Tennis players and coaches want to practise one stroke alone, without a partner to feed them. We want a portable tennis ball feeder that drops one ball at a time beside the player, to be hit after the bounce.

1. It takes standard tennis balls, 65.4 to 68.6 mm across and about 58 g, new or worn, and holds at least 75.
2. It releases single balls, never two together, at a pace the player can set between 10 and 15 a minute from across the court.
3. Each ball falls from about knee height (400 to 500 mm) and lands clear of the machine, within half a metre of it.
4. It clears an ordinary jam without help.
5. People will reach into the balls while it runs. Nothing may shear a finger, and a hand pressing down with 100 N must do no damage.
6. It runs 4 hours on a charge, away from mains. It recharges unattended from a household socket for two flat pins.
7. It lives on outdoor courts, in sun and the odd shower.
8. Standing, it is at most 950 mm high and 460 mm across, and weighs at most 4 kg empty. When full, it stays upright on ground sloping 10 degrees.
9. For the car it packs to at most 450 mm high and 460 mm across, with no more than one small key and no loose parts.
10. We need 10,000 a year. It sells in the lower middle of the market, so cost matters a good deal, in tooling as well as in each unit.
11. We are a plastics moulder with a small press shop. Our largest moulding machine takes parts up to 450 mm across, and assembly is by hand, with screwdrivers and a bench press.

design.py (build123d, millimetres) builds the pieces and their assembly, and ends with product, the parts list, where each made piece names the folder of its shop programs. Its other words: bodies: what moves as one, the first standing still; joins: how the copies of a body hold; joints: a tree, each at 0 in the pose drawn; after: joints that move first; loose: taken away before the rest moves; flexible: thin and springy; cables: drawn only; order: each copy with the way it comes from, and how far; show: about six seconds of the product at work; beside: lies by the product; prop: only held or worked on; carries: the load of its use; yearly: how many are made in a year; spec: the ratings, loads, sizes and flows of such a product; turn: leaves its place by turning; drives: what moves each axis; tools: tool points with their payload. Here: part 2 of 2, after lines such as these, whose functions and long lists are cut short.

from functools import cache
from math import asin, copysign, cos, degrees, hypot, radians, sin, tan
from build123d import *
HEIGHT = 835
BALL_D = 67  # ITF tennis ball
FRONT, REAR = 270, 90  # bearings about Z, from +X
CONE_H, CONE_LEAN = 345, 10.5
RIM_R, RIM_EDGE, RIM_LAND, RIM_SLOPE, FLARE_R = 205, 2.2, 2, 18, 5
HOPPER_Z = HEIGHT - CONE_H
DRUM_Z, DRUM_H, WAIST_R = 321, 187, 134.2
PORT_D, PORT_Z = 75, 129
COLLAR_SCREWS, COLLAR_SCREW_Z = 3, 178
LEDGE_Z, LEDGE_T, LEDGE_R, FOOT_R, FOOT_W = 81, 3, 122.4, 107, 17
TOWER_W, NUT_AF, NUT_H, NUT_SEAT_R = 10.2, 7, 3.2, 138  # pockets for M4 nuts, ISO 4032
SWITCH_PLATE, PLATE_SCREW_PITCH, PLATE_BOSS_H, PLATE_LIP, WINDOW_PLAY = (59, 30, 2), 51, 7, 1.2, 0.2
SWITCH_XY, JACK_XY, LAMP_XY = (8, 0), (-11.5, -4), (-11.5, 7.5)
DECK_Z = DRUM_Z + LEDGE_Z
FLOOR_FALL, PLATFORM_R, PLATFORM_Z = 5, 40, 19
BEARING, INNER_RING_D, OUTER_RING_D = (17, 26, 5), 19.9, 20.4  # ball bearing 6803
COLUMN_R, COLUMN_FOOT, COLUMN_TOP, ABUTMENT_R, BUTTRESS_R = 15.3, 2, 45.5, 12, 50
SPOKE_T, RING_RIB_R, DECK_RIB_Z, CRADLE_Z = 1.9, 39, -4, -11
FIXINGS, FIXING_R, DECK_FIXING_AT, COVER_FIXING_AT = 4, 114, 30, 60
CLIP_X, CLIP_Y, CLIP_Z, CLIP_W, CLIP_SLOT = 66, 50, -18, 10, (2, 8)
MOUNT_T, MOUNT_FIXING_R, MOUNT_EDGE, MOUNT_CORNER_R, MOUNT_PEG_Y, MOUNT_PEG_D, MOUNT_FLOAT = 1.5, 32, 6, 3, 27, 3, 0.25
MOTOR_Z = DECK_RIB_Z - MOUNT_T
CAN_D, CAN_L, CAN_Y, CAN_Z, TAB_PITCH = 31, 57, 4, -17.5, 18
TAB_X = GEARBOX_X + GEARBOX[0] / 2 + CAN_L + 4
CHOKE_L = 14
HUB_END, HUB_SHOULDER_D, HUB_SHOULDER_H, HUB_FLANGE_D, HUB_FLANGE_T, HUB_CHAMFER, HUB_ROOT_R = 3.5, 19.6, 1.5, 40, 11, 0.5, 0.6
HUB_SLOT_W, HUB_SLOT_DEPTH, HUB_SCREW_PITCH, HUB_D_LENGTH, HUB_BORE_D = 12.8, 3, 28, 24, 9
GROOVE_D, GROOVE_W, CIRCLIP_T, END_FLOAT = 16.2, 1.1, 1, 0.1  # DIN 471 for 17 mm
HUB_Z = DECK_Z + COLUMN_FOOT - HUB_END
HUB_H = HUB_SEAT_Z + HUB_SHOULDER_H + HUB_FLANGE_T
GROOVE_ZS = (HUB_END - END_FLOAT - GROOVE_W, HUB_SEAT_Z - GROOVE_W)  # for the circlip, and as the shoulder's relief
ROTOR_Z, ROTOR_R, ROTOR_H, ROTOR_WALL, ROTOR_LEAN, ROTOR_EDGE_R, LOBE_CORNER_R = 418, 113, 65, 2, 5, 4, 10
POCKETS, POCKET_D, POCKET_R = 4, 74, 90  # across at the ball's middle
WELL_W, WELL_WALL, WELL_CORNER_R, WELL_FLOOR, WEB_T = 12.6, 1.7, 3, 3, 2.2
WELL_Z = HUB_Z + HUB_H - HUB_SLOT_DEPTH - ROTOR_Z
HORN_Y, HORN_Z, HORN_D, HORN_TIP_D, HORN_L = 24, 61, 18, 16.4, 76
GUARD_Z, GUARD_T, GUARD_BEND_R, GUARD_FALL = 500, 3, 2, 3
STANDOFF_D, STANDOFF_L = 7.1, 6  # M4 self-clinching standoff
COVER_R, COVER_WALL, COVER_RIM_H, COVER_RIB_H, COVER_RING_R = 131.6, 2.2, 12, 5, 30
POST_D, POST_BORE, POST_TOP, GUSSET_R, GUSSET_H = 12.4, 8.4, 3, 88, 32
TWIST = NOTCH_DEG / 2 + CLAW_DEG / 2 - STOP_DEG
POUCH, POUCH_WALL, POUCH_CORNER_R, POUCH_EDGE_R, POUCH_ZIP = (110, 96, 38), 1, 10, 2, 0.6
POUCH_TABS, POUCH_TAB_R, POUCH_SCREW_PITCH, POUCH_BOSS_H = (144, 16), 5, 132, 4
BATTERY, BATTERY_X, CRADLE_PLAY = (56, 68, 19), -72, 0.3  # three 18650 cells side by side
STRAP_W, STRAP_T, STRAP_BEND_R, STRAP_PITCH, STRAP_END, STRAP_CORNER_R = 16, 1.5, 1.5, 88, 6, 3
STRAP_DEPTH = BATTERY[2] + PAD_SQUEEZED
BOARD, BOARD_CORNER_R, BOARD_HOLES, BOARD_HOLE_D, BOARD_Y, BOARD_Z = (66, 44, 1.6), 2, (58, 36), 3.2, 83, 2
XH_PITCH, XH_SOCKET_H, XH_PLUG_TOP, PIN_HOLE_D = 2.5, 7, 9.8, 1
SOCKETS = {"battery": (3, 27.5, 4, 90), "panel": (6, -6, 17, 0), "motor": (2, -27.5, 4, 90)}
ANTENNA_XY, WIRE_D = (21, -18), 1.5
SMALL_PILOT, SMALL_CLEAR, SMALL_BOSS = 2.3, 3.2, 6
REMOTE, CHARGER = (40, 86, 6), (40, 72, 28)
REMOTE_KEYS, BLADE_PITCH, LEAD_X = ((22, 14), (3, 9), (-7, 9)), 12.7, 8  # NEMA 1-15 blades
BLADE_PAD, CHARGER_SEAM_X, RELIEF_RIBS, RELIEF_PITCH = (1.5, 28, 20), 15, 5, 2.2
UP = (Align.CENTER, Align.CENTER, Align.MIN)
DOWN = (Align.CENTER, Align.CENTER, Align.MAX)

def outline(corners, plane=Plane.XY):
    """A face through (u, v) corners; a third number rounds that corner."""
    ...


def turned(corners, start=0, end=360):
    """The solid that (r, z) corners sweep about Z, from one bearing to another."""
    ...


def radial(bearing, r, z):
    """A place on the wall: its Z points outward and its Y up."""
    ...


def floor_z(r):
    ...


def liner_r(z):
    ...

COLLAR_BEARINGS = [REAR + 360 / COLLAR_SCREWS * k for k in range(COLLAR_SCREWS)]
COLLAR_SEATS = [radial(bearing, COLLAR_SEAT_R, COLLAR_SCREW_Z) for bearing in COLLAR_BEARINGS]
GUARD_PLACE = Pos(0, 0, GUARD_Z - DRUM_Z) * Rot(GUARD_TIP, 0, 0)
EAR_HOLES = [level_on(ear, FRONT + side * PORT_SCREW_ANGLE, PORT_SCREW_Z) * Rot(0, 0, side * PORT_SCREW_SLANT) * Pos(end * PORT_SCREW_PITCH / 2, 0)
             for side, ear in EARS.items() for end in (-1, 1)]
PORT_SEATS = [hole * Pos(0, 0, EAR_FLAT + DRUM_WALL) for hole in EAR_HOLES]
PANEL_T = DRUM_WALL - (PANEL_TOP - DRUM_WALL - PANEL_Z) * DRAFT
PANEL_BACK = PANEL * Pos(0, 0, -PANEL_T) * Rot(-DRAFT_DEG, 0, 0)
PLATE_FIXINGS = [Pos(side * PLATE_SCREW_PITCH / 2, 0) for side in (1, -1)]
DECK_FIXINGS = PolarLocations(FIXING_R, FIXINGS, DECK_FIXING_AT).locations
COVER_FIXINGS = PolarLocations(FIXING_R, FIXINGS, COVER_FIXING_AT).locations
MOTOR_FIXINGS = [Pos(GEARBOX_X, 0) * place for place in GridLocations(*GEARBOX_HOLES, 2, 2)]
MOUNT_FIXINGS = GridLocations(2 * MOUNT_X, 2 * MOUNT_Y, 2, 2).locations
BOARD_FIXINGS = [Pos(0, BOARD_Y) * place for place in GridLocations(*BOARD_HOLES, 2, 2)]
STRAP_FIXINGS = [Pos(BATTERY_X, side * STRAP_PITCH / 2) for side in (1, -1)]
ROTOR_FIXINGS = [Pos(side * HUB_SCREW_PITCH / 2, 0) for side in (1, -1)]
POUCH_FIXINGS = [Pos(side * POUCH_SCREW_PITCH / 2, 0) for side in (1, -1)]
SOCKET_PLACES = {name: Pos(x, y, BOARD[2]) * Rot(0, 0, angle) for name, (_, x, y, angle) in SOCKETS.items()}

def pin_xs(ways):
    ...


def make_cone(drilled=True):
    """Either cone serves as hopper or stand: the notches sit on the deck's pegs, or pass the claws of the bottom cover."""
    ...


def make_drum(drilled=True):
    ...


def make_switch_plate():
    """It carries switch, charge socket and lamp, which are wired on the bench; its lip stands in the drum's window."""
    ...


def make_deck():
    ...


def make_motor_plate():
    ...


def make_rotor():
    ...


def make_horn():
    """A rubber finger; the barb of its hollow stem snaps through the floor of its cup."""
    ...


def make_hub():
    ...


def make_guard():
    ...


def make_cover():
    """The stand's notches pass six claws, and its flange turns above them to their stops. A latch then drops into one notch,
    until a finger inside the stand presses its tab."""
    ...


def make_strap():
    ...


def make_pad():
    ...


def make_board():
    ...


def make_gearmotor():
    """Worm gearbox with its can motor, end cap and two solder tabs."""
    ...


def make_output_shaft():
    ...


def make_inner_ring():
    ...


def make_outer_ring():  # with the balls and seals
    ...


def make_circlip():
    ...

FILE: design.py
def make_choke():
    with BuildPart() as choke:
        Cylinder(0.3, CHOKE_L, align=UP)
        Cone(1.3, 0.3, 1.2, align=UP)
        add(turned([(0, 3.5), (1.5, 3.5, 1), (1.5, CHOKE_L - 3.5, 1), (0, CHOKE_L - 3.5)]))
    return choke.part


def make_capacitor():
    """A ceramic disc whose legs are splayed to the motor's tabs."""
    with BuildPart() as capacitor:
        for side in (1, -1):
            leg = [(0, side * (TAB_PITCH / 2 + 0.3)), (0, side * (TAB_PITCH / 2 - 0.3)), (-2, side * (TAB_PITCH / 2 - 0.3)), (-6, side * 1.2), (-6, side * 2.4), (-2.4, side * (TAB_PITCH / 2 + 0.3))]
            extrude(outline(leg, Plane.YZ), 0.3, both=True)
        with Locations((0, -8, 0)):
            Cylinder(3.5, 2.4, rotation=(0, 90, 0))
    return capacitor.part


def make_battery():
    w, length, h = BATTERY
    with BuildPart() as pack:
        with BuildSketch(Plane.XZ):
            RectangleRounded(w, h, h / 2 - 0.5, align=(Align.CENTER, Align.MAX))
        extrude(amount=length / 2, both=True)
        fillet(pack.edges().group_by(Axis.Y)[0] + pack.edges().group_by(Axis.Y)[-1], 1)
    return pack.part


def make_socket(ways):
    """JST XH header; the slot in its wall takes the plug's key."""
    width = (ways - 1) * XH_PITCH + 4.9
    with BuildPart() as socket:
        with Locations((0, -0.5)):
            Box(width, 5.75, XH_SOCKET_H, align=UP)
        with Locations((0, -0.5, 2)):
            Box(width - 1.6, 4.2, XH_SOCKET_H, align=UP, mode=Mode.SUBTRACT)
        with Locations((0, 2, 3)):
            Box(1.6, 2, XH_SOCKET_H, align=UP, mode=Mode.SUBTRACT)
        with Locations([(x, 0) for x in pin_xs(ways)]):
            Box(0.64, 0.64, 3.4, align=DOWN)
    return socket.part


def make_plug(ways):
    width = (ways - 1) * XH_PITCH + 3.34
    with BuildPart() as plug:
        with Locations((0, -0.5, 2)):
            Box(width, 4.2, XH_PLUG_TOP - 2, align=UP)
        chamfer(plug.edges().group_by(Axis.Z)[0], 0.4)
        with Locations((0, -0.5, XH_PLUG_TOP)):
            Box(width + 1.6, 4.2, 1, align=DOWN)
        with Locations((0, 1.8, 3.5)):
            Box(1.2, 0.9, 5, align=UP)
    return plug.part


def make_antenna():
    with BuildPart() as antenna:
        with Locations((0, 0, -3)):
            Cylinder(0.4, 4, align=UP)
        Cylinder(2.5, 22, align=UP)
        with Locations((0, 0, 0.8)):
            Cylinder(1.7, 22, align=UP, mode=Mode.SUBTRACT)
    return antenna.part


def make_switch():
    with BuildPart() as switch:
        Box(19, 12.7, 11, align=DOWN)
        Box(21, 15, 2, align=UP)
        extrude(outline([(-8.3, 2), (8.3, 2), (8.3, 5.1), (0, 3.2), (-8.3, 3.1)], Plane.XZ), 5, both=True)
        with GridLocations(7, 0, 2, 1):
            Box(0.8, 4.8, 17, align=DOWN)
    return switch.part


def make_jack():
    with BuildPart() as jack:
        add(turned([(0, -9), (3.25, -9), (3.25, -8), (4, -8), (4, 0), (5, 0), (5, 2, 0.5), (2.85, 2), (2.85, -7), (1, -7), (1, 1), (0, 1)]))
        with Locations((0, 0, -9)), GridLocations(4.4, 0, 2, 1):
            Box(0.4, 2.4, 4, align=DOWN)
    return jack.part


def make_lamp():
    with BuildPart() as lamp:
        add(turned([(0, 0), (2.9, 0), (2.9, 1), (2.5, 1), (2.5, 8.6, 2.4), (0, 8.6)]))
        with GridLocations(2.54, 0, 2, 1):
            Box(0.5, 0.5, 4, align=DOWN)
    return lamp.part


def make_pouch():
    """A soft bag that hangs from two tabs, with a zip round three of its sides."""
    w, length, h = POUCH
    with BuildPart() as pouch:
        with BuildSketch():
            RectangleRounded(w, length, POUCH_CORNER_R)
        extrude(amount=-h)
        fillet(pouch.edges().group_by(Axis.Z)[0], POUCH_EDGE_R)
        with BuildSketch(Plane.XY.offset(-POUCH_WALL)):
            RectangleRounded(w - 2 * POUCH_WALL, length - 2 * POUCH_WALL, POUCH_CORNER_R - POUCH_WALL)
        extrude(amount=2 * POUCH_WALL - h, mode=Mode.SUBTRACT)
        with BuildSketch():
            RectangleRounded(*POUCH_TABS, POUCH_TAB_R)
        extrude(amount=-POUCH_WALL)
        with Locations(POUCH_FIXINGS):
            Cylinder(SMALL_CLEAR / 2, 4 * POUCH_WALL, mode=Mode.SUBTRACT)
        with Locations((0, -length / 4, -h / 2)):
            Box(w + 2, length, POUCH_ZIP, mode=Mode.SUBTRACT)
    return pouch.part


def make_remote():
    with BuildPart() as remote:
        with BuildSketch():
            RectangleRounded(*REMOTE[:2], 6)
        extrude(amount=REMOTE[2])
        fillet(remote.edges().group_by(Axis.Z)[0], 2)
        for y, d in REMOTE_KEYS:
            with Locations((0, y, REMOTE[2])):
                add(turned([(0, 0), (d / 2, 0), (d / 2 - 1, 0.8, 1), (0, 0.8)]))
    return remote.part


def strain_relief(root_d, tip_d, length):
    """A tapered sleeve along Z, ribbed so that it bends."""
    r = lambda z: (root_d + (tip_d - root_d) * z / length) / 2
    with BuildPart() as sleeve:
        Cone(r(0), r(length), length, align=UP)
        for k in range(RELIEF_RIBS):
            z = length - (k + 1) * RELIEF_PITCH
            add(turned([(r(z) - 0.7, z), (root_d, z), (root_d, z + 0.8), (r(z) - 0.7, z + 0.8)]), mode=Mode.SUBTRACT)
    return sleeve.part


def make_charger():
    """Wall adapter lying on its side, with the seam of its lid, two flat blades on a pad, and a strain relief."""
    w, length, h = CHARGER
    with BuildPart() as charger:
        extrude(outline([(w / 2, length / 2, 3), (-w / 2, length / 2, 3), (-w / 2, 0, 6), (6 - w / 2, -8, 6), (6 - w / 2, -length / 2, 3), (w / 2, -length / 2, 3)]), h)
        fillet(charger.edges().group_by(Axis.Z)[0] + charger.edges().group_by(Axis.Z)[-1], 2)
        with BuildSketch(Plane.YZ.offset(CHARGER_SEAM_X)):
            with Locations((0, h / 2)):
                Rectangle(length + 2, h + 2)
                RectangleRounded(length - 1, h - 1, 1.5, mode=Mode.SUBTRACT)
        extrude(amount=0.5, mode=Mode.SUBTRACT)
        with Locations((w / 2, length / 4, h / 2)):
            Box(*BLADE_PAD, align=(Align.MIN, Align.CENTER, Align.CENTER))
            with GridLocations(0, BLADE_PITCH, 1, 2):
                Box(BLADE_PAD[0] + 16, 1.5, 6.3, align=(Align.MIN, Align.CENTER, Align.CENTER))
        with Locations(Pos(LEAD_X, -length / 2, h / 2) * Rot(90, 0, 0)):
            add(strain_relief(9, 5.6, 16))
    return charger.part


def make_charger_plug():
    with BuildPart() as plug:
        add(turned([(0, 14), (4.5, 14), (4.5, 30, 1), (2.75, 30), (2.75, 40), (1.05, 40), (1.05, 32), (0, 32)]))
        with Locations(Pos(0, 0, 14) * Rot(180, 0, 0)):
            add(strain_relief(7.5, 5, 14))
    return plug.part


def make_ball():
    with BuildPart() as ball:
        Sphere(BALL_D / 2)
    return ball.part


def make_pan_screw(d, length, head_d, head_h, tip):
    """A cross-recessed pan head on a shank whose last `tip` mm taper."""
    with BuildPart() as screw:
        point = 0.1 * d if tip > 1 else d / 2 - tip
        add(turned([(0, -length), (point, -length), (d / 2, tip - length), (d / 2, 0), (head_d / 2, 0), (head_d / 2, head_h, 0.55 * head_h), (0, head_h)]))
        with Locations((0, 0, head_h)), PolarLocations(0, 2, angular_range=180):
            Box(0.52 * head_d, 0.2 * d, 0.55 * head_h, align=DOWN, mode=Mode.SUBTRACT)
    return screw.part


def make_button_screw(length):
    with BuildPart() as screw:
        add(turned([(0, -length), (1.55, -length), (2, 0.45 - length), (2, 0), (3.8, 0), (3.8, 0.4), (2.9, 2.2, 2), (0, 2.2)]))
        with BuildSketch(Plane.XY.offset(2.2)):
            RegularPolygon(1.25, 6, major_radius=False)
        extrude(amount=-1.3, mode=Mode.SUBTRACT)
    return screw.part


def make_standoff():
    return turned([(2, 0), (STANDOFF_D / 2, 0), (STANDOFF_D / 2, STANDOFF_L), (2, STANDOFF_L)])


def make_nut(d, across_flats, height):
    with BuildPart() as nut:
        with BuildSketch():
            RegularPolygon(across_flats / 2, 6, major_radius=False, rotation=30)
            Circle(d / 2, mode=Mode.SUBTRACT)
        extrude(amount=height)
    return nut.part


# Where the groups stand
FLIP = Rot(180, 0, 0)
ON_DRUM, ON_DECK, ON_HOPPER, ON_ROTOR = Pos(0, 0, DRUM_Z), Pos(0, 0, DECK_Z), Pos(0, 0, HOPPER_Z), Pos(0, 0, ROTOR_Z)
ON_MOTOR = ON_DECK * Pos(0, 0, MOTOR_Z)
ON_BOARD = ON_DECK * Pos(0, BOARD_Y, BOARD_Z) * Rot(0, 180, 0)
ON_BATTERY = ON_DECK * Pos(BATTERY_X, 0, DECK_RIB_Z)
ON_GUARD = ON_DRUM * GUARD_PLACE
ON_POUCH = Pos(0, 0, CONE_H - COVER_RIB_H)
ON_PANEL = ON_DRUM * PANEL_BACK
ON_SWITCH, ON_JACK = ON_PANEL * Pos(*SWITCH_XY), ON_PANEL * Pos(*JACK_XY)
ON_LAMP = ON_PANEL * Pos(*LAMP_XY, -SWITCH_PLATE[2] - 1)
ON_BEARINGS = [ON_DECK * Pos(0, 0, z) for z in (COLUMN_FOOT, COLUMN_TOP - BEARING[2])]
ON_CHOKES = [ON_MOTOR * Pos(TAB_X, CAN_Y, CAN_Z + side * TAB_PITCH / 2) * Rot(-90, 0, 0) for side in (1, -1)]
ON_REMOTE = Pos(-250, -110, 0)
ON_CHARGER = Pos(-335, -95, 0) * Rot(0, 0, 8)
ON_CHARGER_PLUG = Pos(-288, -100, 4.5) * Rot(-90, 0, 0)
BALL_R = liner_r(PORT_Z - LEDGE_Z) - BALL_D / 2 - 0.05
BALL_Z = DECK_Z + floor_z(BALL_R) + BALL_D / 2 / cos(radians(FLOOR_FALL))

if __name__ == "__main__":
    cone, choke, standoff, collar_nut = make_cone(), make_choke(), make_standoff(), make_nut(4, NUT_AF, NUT_H)
    inner_ring, outer_ring = make_inner_ring(), make_outer_ring()
    port_screw, rotor_screw, motor_screw = (make_pan_screw(4, length, 8, 3.1, 0.45) for length in (8, 10, 8))
    small_screw, large_screw = make_pan_screw(2.9, 9.5, 5.5, 2.4, 2.3), make_pan_screw(3.5, 13, 6.6, 2.9, 2.8)
    collar_screw = make_button_screw(12)
    assembly = Compound(children=[
        Pos(0, 0, CONE_H) * Rot(0, 0, TWIST) * FLIP * cone,  # Cone-1
        ON_HOPPER * cone,  # Cone-2
        ON_DRUM * make_drum(),  # Drum-1
        ON_DECK * make_deck(),  # Deck-1
        Pos(0, 0, CONE_H) * make_cover(),  # Bottom cover-1
        ON_POUCH * make_pouch(),  # Pouch-1
        ON_ROTOR * make_rotor(),  # Rotor-1
        Pos(0, 0, HUB_Z) * make_hub(),  # Hub-1
        ON_ROTOR * Pos(0, HORN_Y, HORN_Z) * make_horn(),  # Horn-1
        *[place * inner_ring for place in ON_BEARINGS],  # Bearing inner ring
        *[place * outer_ring for place in ON_BEARINGS],  # Bearing outer ring
        Pos(0, 0, HUB_Z + GROOVE_ZS[0] + GROOVE_W - CIRCLIP_T) * make_circlip(),  # Circlip-1
        ON_GUARD * make_guard(),  # Guard-1
        ON_MOTOR * make_motor_plate(),  # Motor plate-1
        ON_MOTOR * make_gearmotor(),  # Gearmotor-1
        ON_MOTOR * make_output_shaft(),  # Output shaft-1
        *[place * choke for place in ON_CHOKES],  # Choke
        ON_MOTOR * Pos(TAB_X, CAN_Y - 0.5, CAN_Z) * make_capacitor(),  # Capacitor-1
        ON_BATTERY * make_battery(),  # Battery-1
        ON_BATTERY * Pos(0, 0, -STRAP_DEPTH) * make_pad(),  # Battery pad-1
        ON_BATTERY * make_strap(),  # Battery strap-1
        ON_BOARD * make_board(),  # Control board-1
        ON_BOARD * SOCKET_PLACES["battery"] * make_socket(3),  # Battery socket-1
        ON_BOARD * SOCKET_PLACES["panel"] * make_socket(6),  # Panel socket-1
        ON_BOARD * SOCKET_PLACES["motor"] * make_socket(2),  # Motor socket-1
        ON_BOARD * SOCKET_PLACES["battery"] * make_plug(3),  # Battery plug-1
        ON_BOARD * SOCKET_PLACES["panel"] * make_plug(6),  # Panel plug-1
        ON_BOARD * SOCKET_PLACES["motor"] * make_plug(2),  # Motor plug-1
        ON_BOARD * Pos(*ANTENNA_XY, BOARD[2]) * make_antenna(),  # Antenna-1
        ON_PANEL * make_switch_plate(),  # Switch plate-1
        ON_SWITCH * make_switch(),  # Main switch-1
        ON_JACK * make_jack(),  # Charge socket-1
        ON_JACK * Pos(0, 0, -SWITCH_PLATE[2]) * FLIP * make_nut(8, 13, 4),  # Socket nut-1
        ON_LAMP * make_lamp(),  # Lamp-1
        *[ON_DRUM * seat * port_screw for seat in PORT_SEATS],  # Port screw
        *[ON_DRUM * hole * FLIP * standoff for hole in EAR_HOLES],  # Standoff
        *[ON_DRUM * seat * collar_screw for seat in COLLAR_SEATS],  # Collar screw
        *[ON_DRUM * radial(bearing, NUT_SEAT_R - NUT_H, COLLAR_SCREW_Z) * collar_nut for bearing in COLLAR_BEARINGS],  # Collar nut
        *[ON_PANEL * place * Pos(0, 0, PANEL_T) * small_screw for place in PLATE_FIXINGS],  # Panel screw
        *[ON_MOTOR * place * Pos(0, 0, MOUNT_T) * motor_screw for place in MOTOR_FIXINGS],  # Motor screw
        *[ON_MOTOR * place * FLIP * large_screw for place in MOUNT_FIXINGS],  # Motor plate screw
        *[ON_ROTOR * place * Pos(0, 0, WELL_Z + WELL_FLOOR) * rotor_screw for place in ROTOR_FIXINGS],  # Rotor screw
        *[ON_DECK * place * Pos(0, 0, -LEDGE_T) * FLIP * large_screw for place in DECK_FIXINGS],  # Deck screw
        *[ON_DECK * place * Pos(0, 0, -POST_TOP) * FLIP * large_screw for place in COVER_FIXINGS],  # Cover screw
        *[ON_DECK * place * Pos(0, 0, BOARD_Z - BOARD[2]) * FLIP * small_screw for place in BOARD_FIXINGS],  # Board screw
        *[ON_DECK * place * Pos(0, 0, DECK_RIB_Z - STRAP_T) * FLIP * small_screw for place in STRAP_FIXINGS],  # Strap screw
        *[ON_POUCH * place * Pos(0, 0, -POUCH_WALL) * FLIP * small_screw for place in POUCH_FIXINGS],  # Pouch screw
        Pos(BALL_R, 0, BALL_Z) * make_ball(),  # Ball-1
        ON_REMOTE * make_remote(),  # Remote-1
        ON_CHARGER * make_charger(),  # Charger-1
        ON_CHARGER_PLUG * make_charger_plug(),  # Charger plug-1
    ])


def at(place, point, way):
    """A point of a cable on the frame, and the way that it runs there, from a part's own coordinates."""
    here = (place * Pos(*point)).position
    return ["frame", list(here), list((place * Pos(*point) * Pos(*way)).position - here)]


def from_plug(name, pin, way=1):
    """Where the wire of a pin leaves its plug (way 1) or enters it (way -1)."""
    return at(ON_BOARD * SOCKET_PLACES[name], (pin_xs(SOCKETS[name][0])[pin - 1], 0, XH_PLUG_TOP), (0, 0, way))


def wire(colour, *through):
    return {"d": WIRE_D, "finish": colour + " plastic", "through": list(through)}


def copies(name, count):
    return [f"{name}-{k + 1}" for k in range(count)]


def one_by_one(name, seats, travel):
    """A step for each copy, which comes along the Z of its seat."""
    return [{"put": [copy], "from": list(Plane(seat).z_dir), "travel": travel} for copy, seat in zip(copies(name, len(seats)), seats)]


ABOVE, BELOW = [0, 0, 1], [0, 0, -1]
FALL = radians(FLOOR_FALL)
BALL_RUN = 110
GEARMOTOR = "worm gear motor 5840, brushed DC 12 V 7 W, 1000:1, 6 rpm, 2.5 N m, 8 mm D shaft 28 long"
CHARGER_NAME = "wall charger 12.6 V 1 A with lead and 5.5 x 2.1 barrel plug"

product = {
    "name": "Portable hourglass ball feeder",
    "yearly": 10000,
    "pieces": {
        "Cone": {"folder": "cone", "material": "PP", "finish": "#7dd0f0 plastic"},  # a light-stabilised copolymer
        "Drum": {"folder": "drum", "material": "ASA", "finish": "#e4e4e4 plastic"},
        "Deck": {"folder": "deck", "material": "ABS", "finish": "black plastic"},
        "Bottom cover": {"folder": "bottom_cover", "material": "ABS", "finish": "black plastic"},
        "Rotor": {"folder": "rotor", "material": "PP", "finish": "black plastic"},
        "Hub": {"folder": "hub", "material": "aluminium 6061-T6", "finish": "aluminium", "threads": [
            {"male": False, "d": 4, "pitch": 0.7, "from": [p.position.X, 0, HUB_H - HUB_SLOT_DEPTH], "to": [p.position.X, 0, HUB_H - HUB_FLANGE_T]} for p in ROTOR_FIXINGS]},
        "Horn": {"folder": "horn", "material": "rubber EPDM", "finish": "black rubber"},  # 70 Shore A
        "Motor plate": {"folder": "motor_plate", "material": "galvanised steel DX51D", "finish": "zinc steel"},
        "Guard": {"folder": "guard", "material": "stainless steel 304", "finish": "stainless steel"},
        "Switch plate": {"folder": "switch_plate", "material": "ASA", "finish": "#e4e4e4 plastic"},
        "Battery pad": {"folder": "battery_pad", "material": "foam", "finish": "black foam"},
        "Battery strap": {"folder": "battery_strap", "material": "galvanised steel DX51D", "finish": "zinc steel"},
        "Control board": {"folder": "control_board", "material": "FR4", "finish": "green plastic"},
        "Gearmotor": {"bought": GEARMOTOR, "finish": "zinc steel", "material": "steel", "grams": 325, "threads": [
            {"male": False, "d": 4, "pitch": 0.7, "from": [p.position.X, p.position.Y, 0], "to": [p.position.X, p.position.Y, -8]} for p in MOTOR_FIXINGS]},
        "Output shaft": {"bought": GEARMOTOR, "finish": "steel", "material": "steel", "grams": 25},
        "Bearing inner ring": {"bought": "BEARING 6803"},  # sealed on both sides
        "Bearing outer ring": {"bought": "BEARING 6803"},
        "Circlip": {"bought": "circlip DIN 471 17x1", "finish": "blackened steel", "material": "spring steel", "grams": 0.8, "flexible": True},
        "Choke": {"bought": "axial suppression choke 4.7 uH 1.5 A", "finish": "#2fa88a plastic", "material": "copper", "grams": 0.4},  # wound on ferrite
        "Capacitor": {"bought": "ceramic disc capacitor 100 nF 50 V", "finish": "#d9772b plastic", "material": "ceramic", "grams": 0.3},
        "Battery": {"bought": "lithium-ion battery pack 3S1P 18650, 11.1 V 2000 mAh, with protection board and NTC thermistor", "finish": "#2456b8 plastic", "material": "PVC", "grams": 150},  # steel-cased cells in a PVC sleeve
        **{f"{name.title()} socket": {"bought": f"JST XH header B{ways}B-XH-A, 3 A", "finish": "white plastic", "material": "PA6", "grams": 0.2 * ways} for name, (ways, *_) in SOCKETS.items()},
        **{f"{name.title()} plug": {"bought": f"JST XH keyed plug XHP-{ways} with crimp contacts, 3 A", "finish": "white plastic", "material": "PA6", "grams": 0.2 * ways} for name, (ways, *_) in SOCKETS.items()},
        "Antenna": {"bought": "helical antenna 433 MHz", "finish": "copper", "material": "copper", "grams": 1},
        "Main switch": {"bought": "SWITCH rocker"},
        "Charge socket": {"bought": "JACK 5.5x2.1"},
        "Socket nut": {"bought": "ISO4035 M8x1"},
        "Lamp": {"bought": "LED 5", "finish": "red plastic"},
        "Port screw": {"bought": "ISO7045 M4x8 with nylon locking patch"},
        "Standoff": {"bought": "STANDOFF M4x6", "finish": "stainless steel"},  # hardened, for stainless sheet
        "Collar screw": {"bought": "ISO7380 M4x12", "finish": "blackened steel"},
        "Collar nut": {"bought": "ISO4032 M4"},
        "Panel screw": {"bought": "TAPPING 2.9x9.5"},
        "Motor screw": {"bought": "ISO7045 M4x8 with nylon locking patch"},
        "Motor plate screw": {"bought": "TAPPING 3.5x13"},
        "Rotor screw": {"bought": "ISO7045 M4x10 stainless with nylon locking patch", "finish": "stainless steel"},
        "Deck screw": {"bought": "TAPPING 3.5x13"},
        "Cover screw": {"bought": "TAPPING 3.5x13"},
        "Board screw": {"bought": "TAPPING 2.9x9.5"},
        "Strap screw": {"bought": "TAPPING 2.9x9.5"},
        "Pouch screw": {"bought": "TAPPING 2.9x9.5"},
        "Pouch": {"bought": "nylon pouch 110 x 96 x 38, zip on three sides, two tabs with eyelets", "finish": "black plastic", "material": "PA6", "grams": 30},
        "Ball": {"bought": "tennis ball", "finish": "#d4e63c plastic", "material": "rubber", "grams": 58, "prop": True},  # hollow and clad in felt; one of a load of 85
        "Remote": {"bought": "card remote control 433 MHz, three keys, with its coin cell", "finish": "black plastic", "material": "ABS", "grams": 16},
        "Charger": {"bought": CHARGER_NAME, "finish": "black plastic", "material": "PC-ABS V0", "grams": 60},
        "Charger plug": {"bought": CHARGER_NAME, "finish": "black plastic", "material": "PVC", "grams": 5},  # the end of the charger's own lead
    },
    "bodies": {
        "frame": ["Cone-1"],
        "rotor": ["Rotor-1", "Hub-1", "Horn-1", "Output shaft-1", "Circlip-1", *copies("Bearing inner ring", 2), *copies("Rotor screw", 2)],
        "ball": ["Ball-1"],
    },
    "joins": [
        ["Bottom cover-1", "Cone-1", "snap"],  # the latch of the bayonet
        ["Main switch-1", "Switch plate-1", "snap"],
        ["Lamp-1", "Switch plate-1", "glue"],
        ["Horn-1", "Rotor-1", "snap"],
        ["Circlip-1", "Hub-1", "snap"],
        *[[ring, "Deck-1", "press"] for ring in copies("Bearing outer ring", 2)],
        ["Bearing inner ring-2", "Hub-1", "press"],
        ["Battery pad-1", "Battery strap-1", "glue"],  # self-adhesive foam
        *[[standoff, "Guard-1", "press"] for standoff in copies("Standoff", 4)],  # the sheet flows into a groove under a flush hexagon head
        *[[part, "Gearmotor-1", "solder"] for part in ("Choke-1", "Choke-2", "Capacitor-1")],
        *[[f"{name.title()} socket-1", "Control board-1", "solder"] for name in SOCKETS],
        *[[f"{name.title()} plug-1", f"{name.title()} socket-1", "press"] for name in SOCKETS],  # a detent, which a hand pulls open
        ["Antenna-1", "Control board-1", "solder"],
    ],
    "joints": [
        {"name": "feed", "type": "hinge", "on": "frame", "moves": "rotor", "at": [0, 0, HUB_Z], "axis": [0, 0, 1]},
        {"name": "ball", "type": "slide", "on": "rotor", "moves": "ball", "at": [BALL_R, 0, BALL_Z], "axis": [cos(FALL), 0, -sin(FALL)],
         "range": [0, BALL_RUN], "after": {"feed": FRONT}, "loose": True},
    ],
    # The gearmotor gives 2.5 N m at 0.6 A, and 4.5 N m at the bridge's 1 A limit; its worm holds the rotor. 5 rpm is 20 balls a minute.
    # A full hopper takes under 1 N m, and up to 3 for moments. At the limit a lobe pushes with 40 N at its tip, and the controller backs off.
    "drives": [{"joint": "feed", "by": ["Gearmotor-1", "Output shaft-1"], "rated": 2.5, "peak": 4.5, "speed": 30, "brake": False}],
    "tools": [{"on": "Rotor-1", "at": [0, -POCKET_R, BALL_Z], "payload_kg": 5}],  # the whole pile, which lies spread over rotor, guard and hopper wall
    "carries": [{"on": ["Rotor-1"], "newtons": 50}],
    "beside": ["Remote-1", "Charger-1", "Charger plug-1"],

    # Rails. Battery, 11.1 V, 3 A fuse F1: battery plug > F1 > panel plug > main switch > motor rail, 1 A at most.
    # Logic, 3.3 V, 30 mA, from regulator U1 on the motor rail.
    # Charge, 12.6 V, 1 A: charge socket > panel plug > transistor Q1 > diode D1 > F1 > battery; the diode leaves 4.1 V a cell, which spares them.
    # Comparator U5 runs from the charger, with the main switch on or off. It reads the pack's thermistor (white lead) and lets Q1 conduct
    # only from 2 to 45 C; an open or shorted thermistor also stops the charge.
    # Feed motor: H-bridge U3 (3.7 A, limited to 1 A) > motor plug > two leads > chokes > motor tabs. No brake, encoder or fan.
    # Sensors: battery voltage (divider) and motor current go to controller U2. U3 mirrors the winding's current while it drives and while it
    # brakes, so U2 reads 2 V at the rated torque and over 3 V in a stall.
    # Lamp: motor rail > R6 > panel plug. Stop: the main switch cuts the motor rail; the remote stops it through receiver U4.
    # U2 sets the speed by its duty cycle. Over 2.9 V for 0.3 s it reverses for 1 s, and after the third jam in a row it stays backed off.
    # Its program is loaded at the test pads and isn't part of this design
    "cables": [
        *[wire(colour, at(ON_BATTERY, (22 - 2 * pin, BATTERY[1] / 2, -14), (0, 1, 0)),
               at(ON_DECK, (-42 - pin, BOARD_Y - 10 + 3.5 * pin, -23), (1, 1, 0)), from_plug("battery", pin, -1))
          for pin, colour in enumerate(("red", "white", "black"), 1)],
        *[wire(colour, at(choke_place, (0, 0, CHOKE_L), (0, 0, 1)),
               at(ON_DECK, (CLIP_X, CLIP_Y, CLIP_Z + CLIP_SLOT[1] + 0.8 - 2 * pin), (-1, 0, 0)),
               at(ON_DECK, (42, BOARD_Y - 16 + 4 * pin, -19 - 2.5 * pin), (-1, 1.6, -0.2)), from_plug("motor", pin, -1))
          for pin, (colour, choke_place) in enumerate(zip(("red", "black"), ON_CHOKES), 1)],
        *[wire(colour, from_plug("panel", pin), at(place, end, (0, 0, 1))) for pin, (colour, place, end) in enumerate([
            ("yellow", ON_LAMP, (-1.27, 0, -4)), ("black", ON_LAMP, (1.27, 0, -4)),
            ("red", ON_JACK, (-2.2, 0, -13)), ("black", ON_JACK, (2.2, 0, -13)),
            ("red", ON_SWITCH, (-3.5, 0, -17)), ("red", ON_SWITCH, (3.5, 0, -17))], 1)],
        {"d": 3, "finish": "black rubber", "through": [
            at(ON_CHARGER, (LEAD_X, -CHARGER[1] / 2 - 16, CHARGER[2] / 2), (0, -1, 0)), at(ON_CHARGER_PLUG, (-16, 2.5, -80), (1, 0, 0)), at(ON_CHARGER_PLUG, (0, 0, 0), (0, 0, 1))]},
    ],
    "order": [
        {"group": "motor", "steps": [
            {"put": ["Gearmotor-1", "Output shaft-1"]},
            {"put": ["Capacitor-1"], "from": [0, -1, 0], "travel": 20},
            {"put": copies("Choke", 2), "from": [0, 1, 0], "travel": 20},
            {"put": ["Motor plate-1"], "from": ABOVE, "travel": 35},
            {"put": copies("Motor screw", 4), "from": ABOVE, "travel": 35}]},
        {"group": "board", "steps": [
            {"put": ["Control board-1"]},
            {"put": [*[f"{name.title()} socket-1" for name in SOCKETS], "Antenna-1"], "from": BELOW, "travel": 15}]},
        {"group": "strap", "steps": [{"put": ["Battery strap-1"]}, {"put": ["Battery pad-1"], "from": ABOVE, "travel": 20}]},
        {"group": "hub", "steps": [{"put": ["Hub-1"]}, {"put": ["Bearing inner ring-2", "Bearing outer ring-2"], "from": BELOW, "travel": 55}]},
        {"group": "deck", "steps": [
            {"put": ["Deck-1"]},
            {"put": ["@hub"], "from": ABOVE, "travel": 100},
            {"put": ["Bearing inner ring-1", "Bearing outer ring-1"], "from": BELOW, "travel": 30},
            {"put": ["Circlip-1"], "from": BELOW, "travel": 30},
            {"put": ["@motor"], "from": BELOW, "travel": 70},  # the hub is turned until its bore takes the shaft's flat
            {"put": copies("Motor plate screw", 4), "from": BELOW, "travel": 60},
            {"put": ["@board"], "from": BELOW, "travel": 30},
            {"put": copies("Board screw", 4), "from": BELOW, "travel": 40},
            {"put": ["Battery-1"], "from": BELOW, "travel": 40},
            {"put": ["@strap"], "from": BELOW, "travel": 35},
            {"put": copies("Strap screw", 2), "from": BELOW, "travel": 40},
            {"put": ["Motor plug-1", "Battery plug-1"], "from": BELOW, "travel": 30}]},
        {"group": "guard", "steps": [{"put": ["Guard-1"]}, *one_by_one("Standoff", EAR_HOLES, 15)]},
        {"group": "rotor", "steps": [{"put": ["Rotor-1"]}, {"put": ["Horn-1"], "from": ABOVE, "travel": 50}]},
        # The panel plug's six leads are soldered to these parts and sleeved on the bench; plate and plug go in as one harness
        {"group": "panel", "steps": [
            {"put": ["Switch plate-1"]},
            {"put": ["Main switch-1", "Charge socket-1"], "from": list(Plane(ON_PANEL).z_dir), "travel": 30},
            {"put": ["Socket nut-1", "Lamp-1"], "from": list(-Plane(ON_PANEL).z_dir), "travel": 20}]},
        {"put": ["Drum-1"]},
        {"put": ["@panel"], "path": [[0, -35, 0], [0, 0, -90]]},
        {"put": copies("Panel screw", 2), "from": list(Plane(ON_PANEL).z_dir), "travel": 20},
        {"put": ["@deck"], "from": ABOVE, "travel": 150},
        {"put": copies("Deck screw", FIXINGS), "from": BELOW, "travel": 100},
        {"put": ["Panel plug-1"], "from": BELOW, "travel": 90},
        {"put": ["@rotor"], "from": ABOVE, "travel": 100},
        {"put": copies("Rotor screw", 2), "from": ABOVE, "travel": 70},
        {"put": ["@guard"], "from": list(Plane(ON_GUARD).z_dir), "travel": 60},
        *one_by_one("Port screw", PORT_SEATS, 20),
        {"put": ["Bottom cover-1"], "from": BELOW, "travel": 90},
        {"put": copies("Cover screw", FIXINGS), "from": BELOW, "travel": 100},
        {"put": ["Pouch-1"], "from": BELOW, "travel": 60},
        {"put": copies("Pouch screw", 2), "from": BELOW, "travel": 60},
        {"put": ["Cone-1"], "turn": {"at": [0, 0, CONE_H], "axis": ABOVE, "angle": -TWIST}, "from": BELOW, "travel": 40},
        {"put": copies("Collar nut", COLLAR_SCREWS), "from": ABOVE, "travel": 25},
        {"put": ["Cone-2"], "from": ABOVE, "travel": 40},
        # For packing, six turns back free the hopper, and the screws stay in their nuts
        *one_by_one("Collar screw", COLLAR_SEATS, 25),
        {"put": ["Ball-1"], "path": [[-2, 0, 3], [0, 0, 420]]},
        {"put": ["Remote-1"], "from": ABOVE, "travel": 30},
        {"put": ["Charger-1", "Charger plug-1"], "from": ABOVE, "travel": 40},
    ],
    "show": [{"light": True, "seconds": 0.5}, {"move": {"feed": FRONT}, "seconds": 5, "steady": True}, {"move": {"ball": BALL_RUN}, "seconds": 0.8}],
    "spec": {
        "size": [None, 2 * RIM_R, HEIGHT],
        "grams": 3300,
        "volts": 11.1, "watts": 4, "run_hours": 4,
        "loads": [{"joint": "feed", "newton_metres": 2.5},
                  {"on": "Guard-1", "newtons": 100, "way": BELOW, "at": [0, -POCKET_R, GUARD_Z + GUARD_T]}],  # a hand that presses the pile down
    },
}
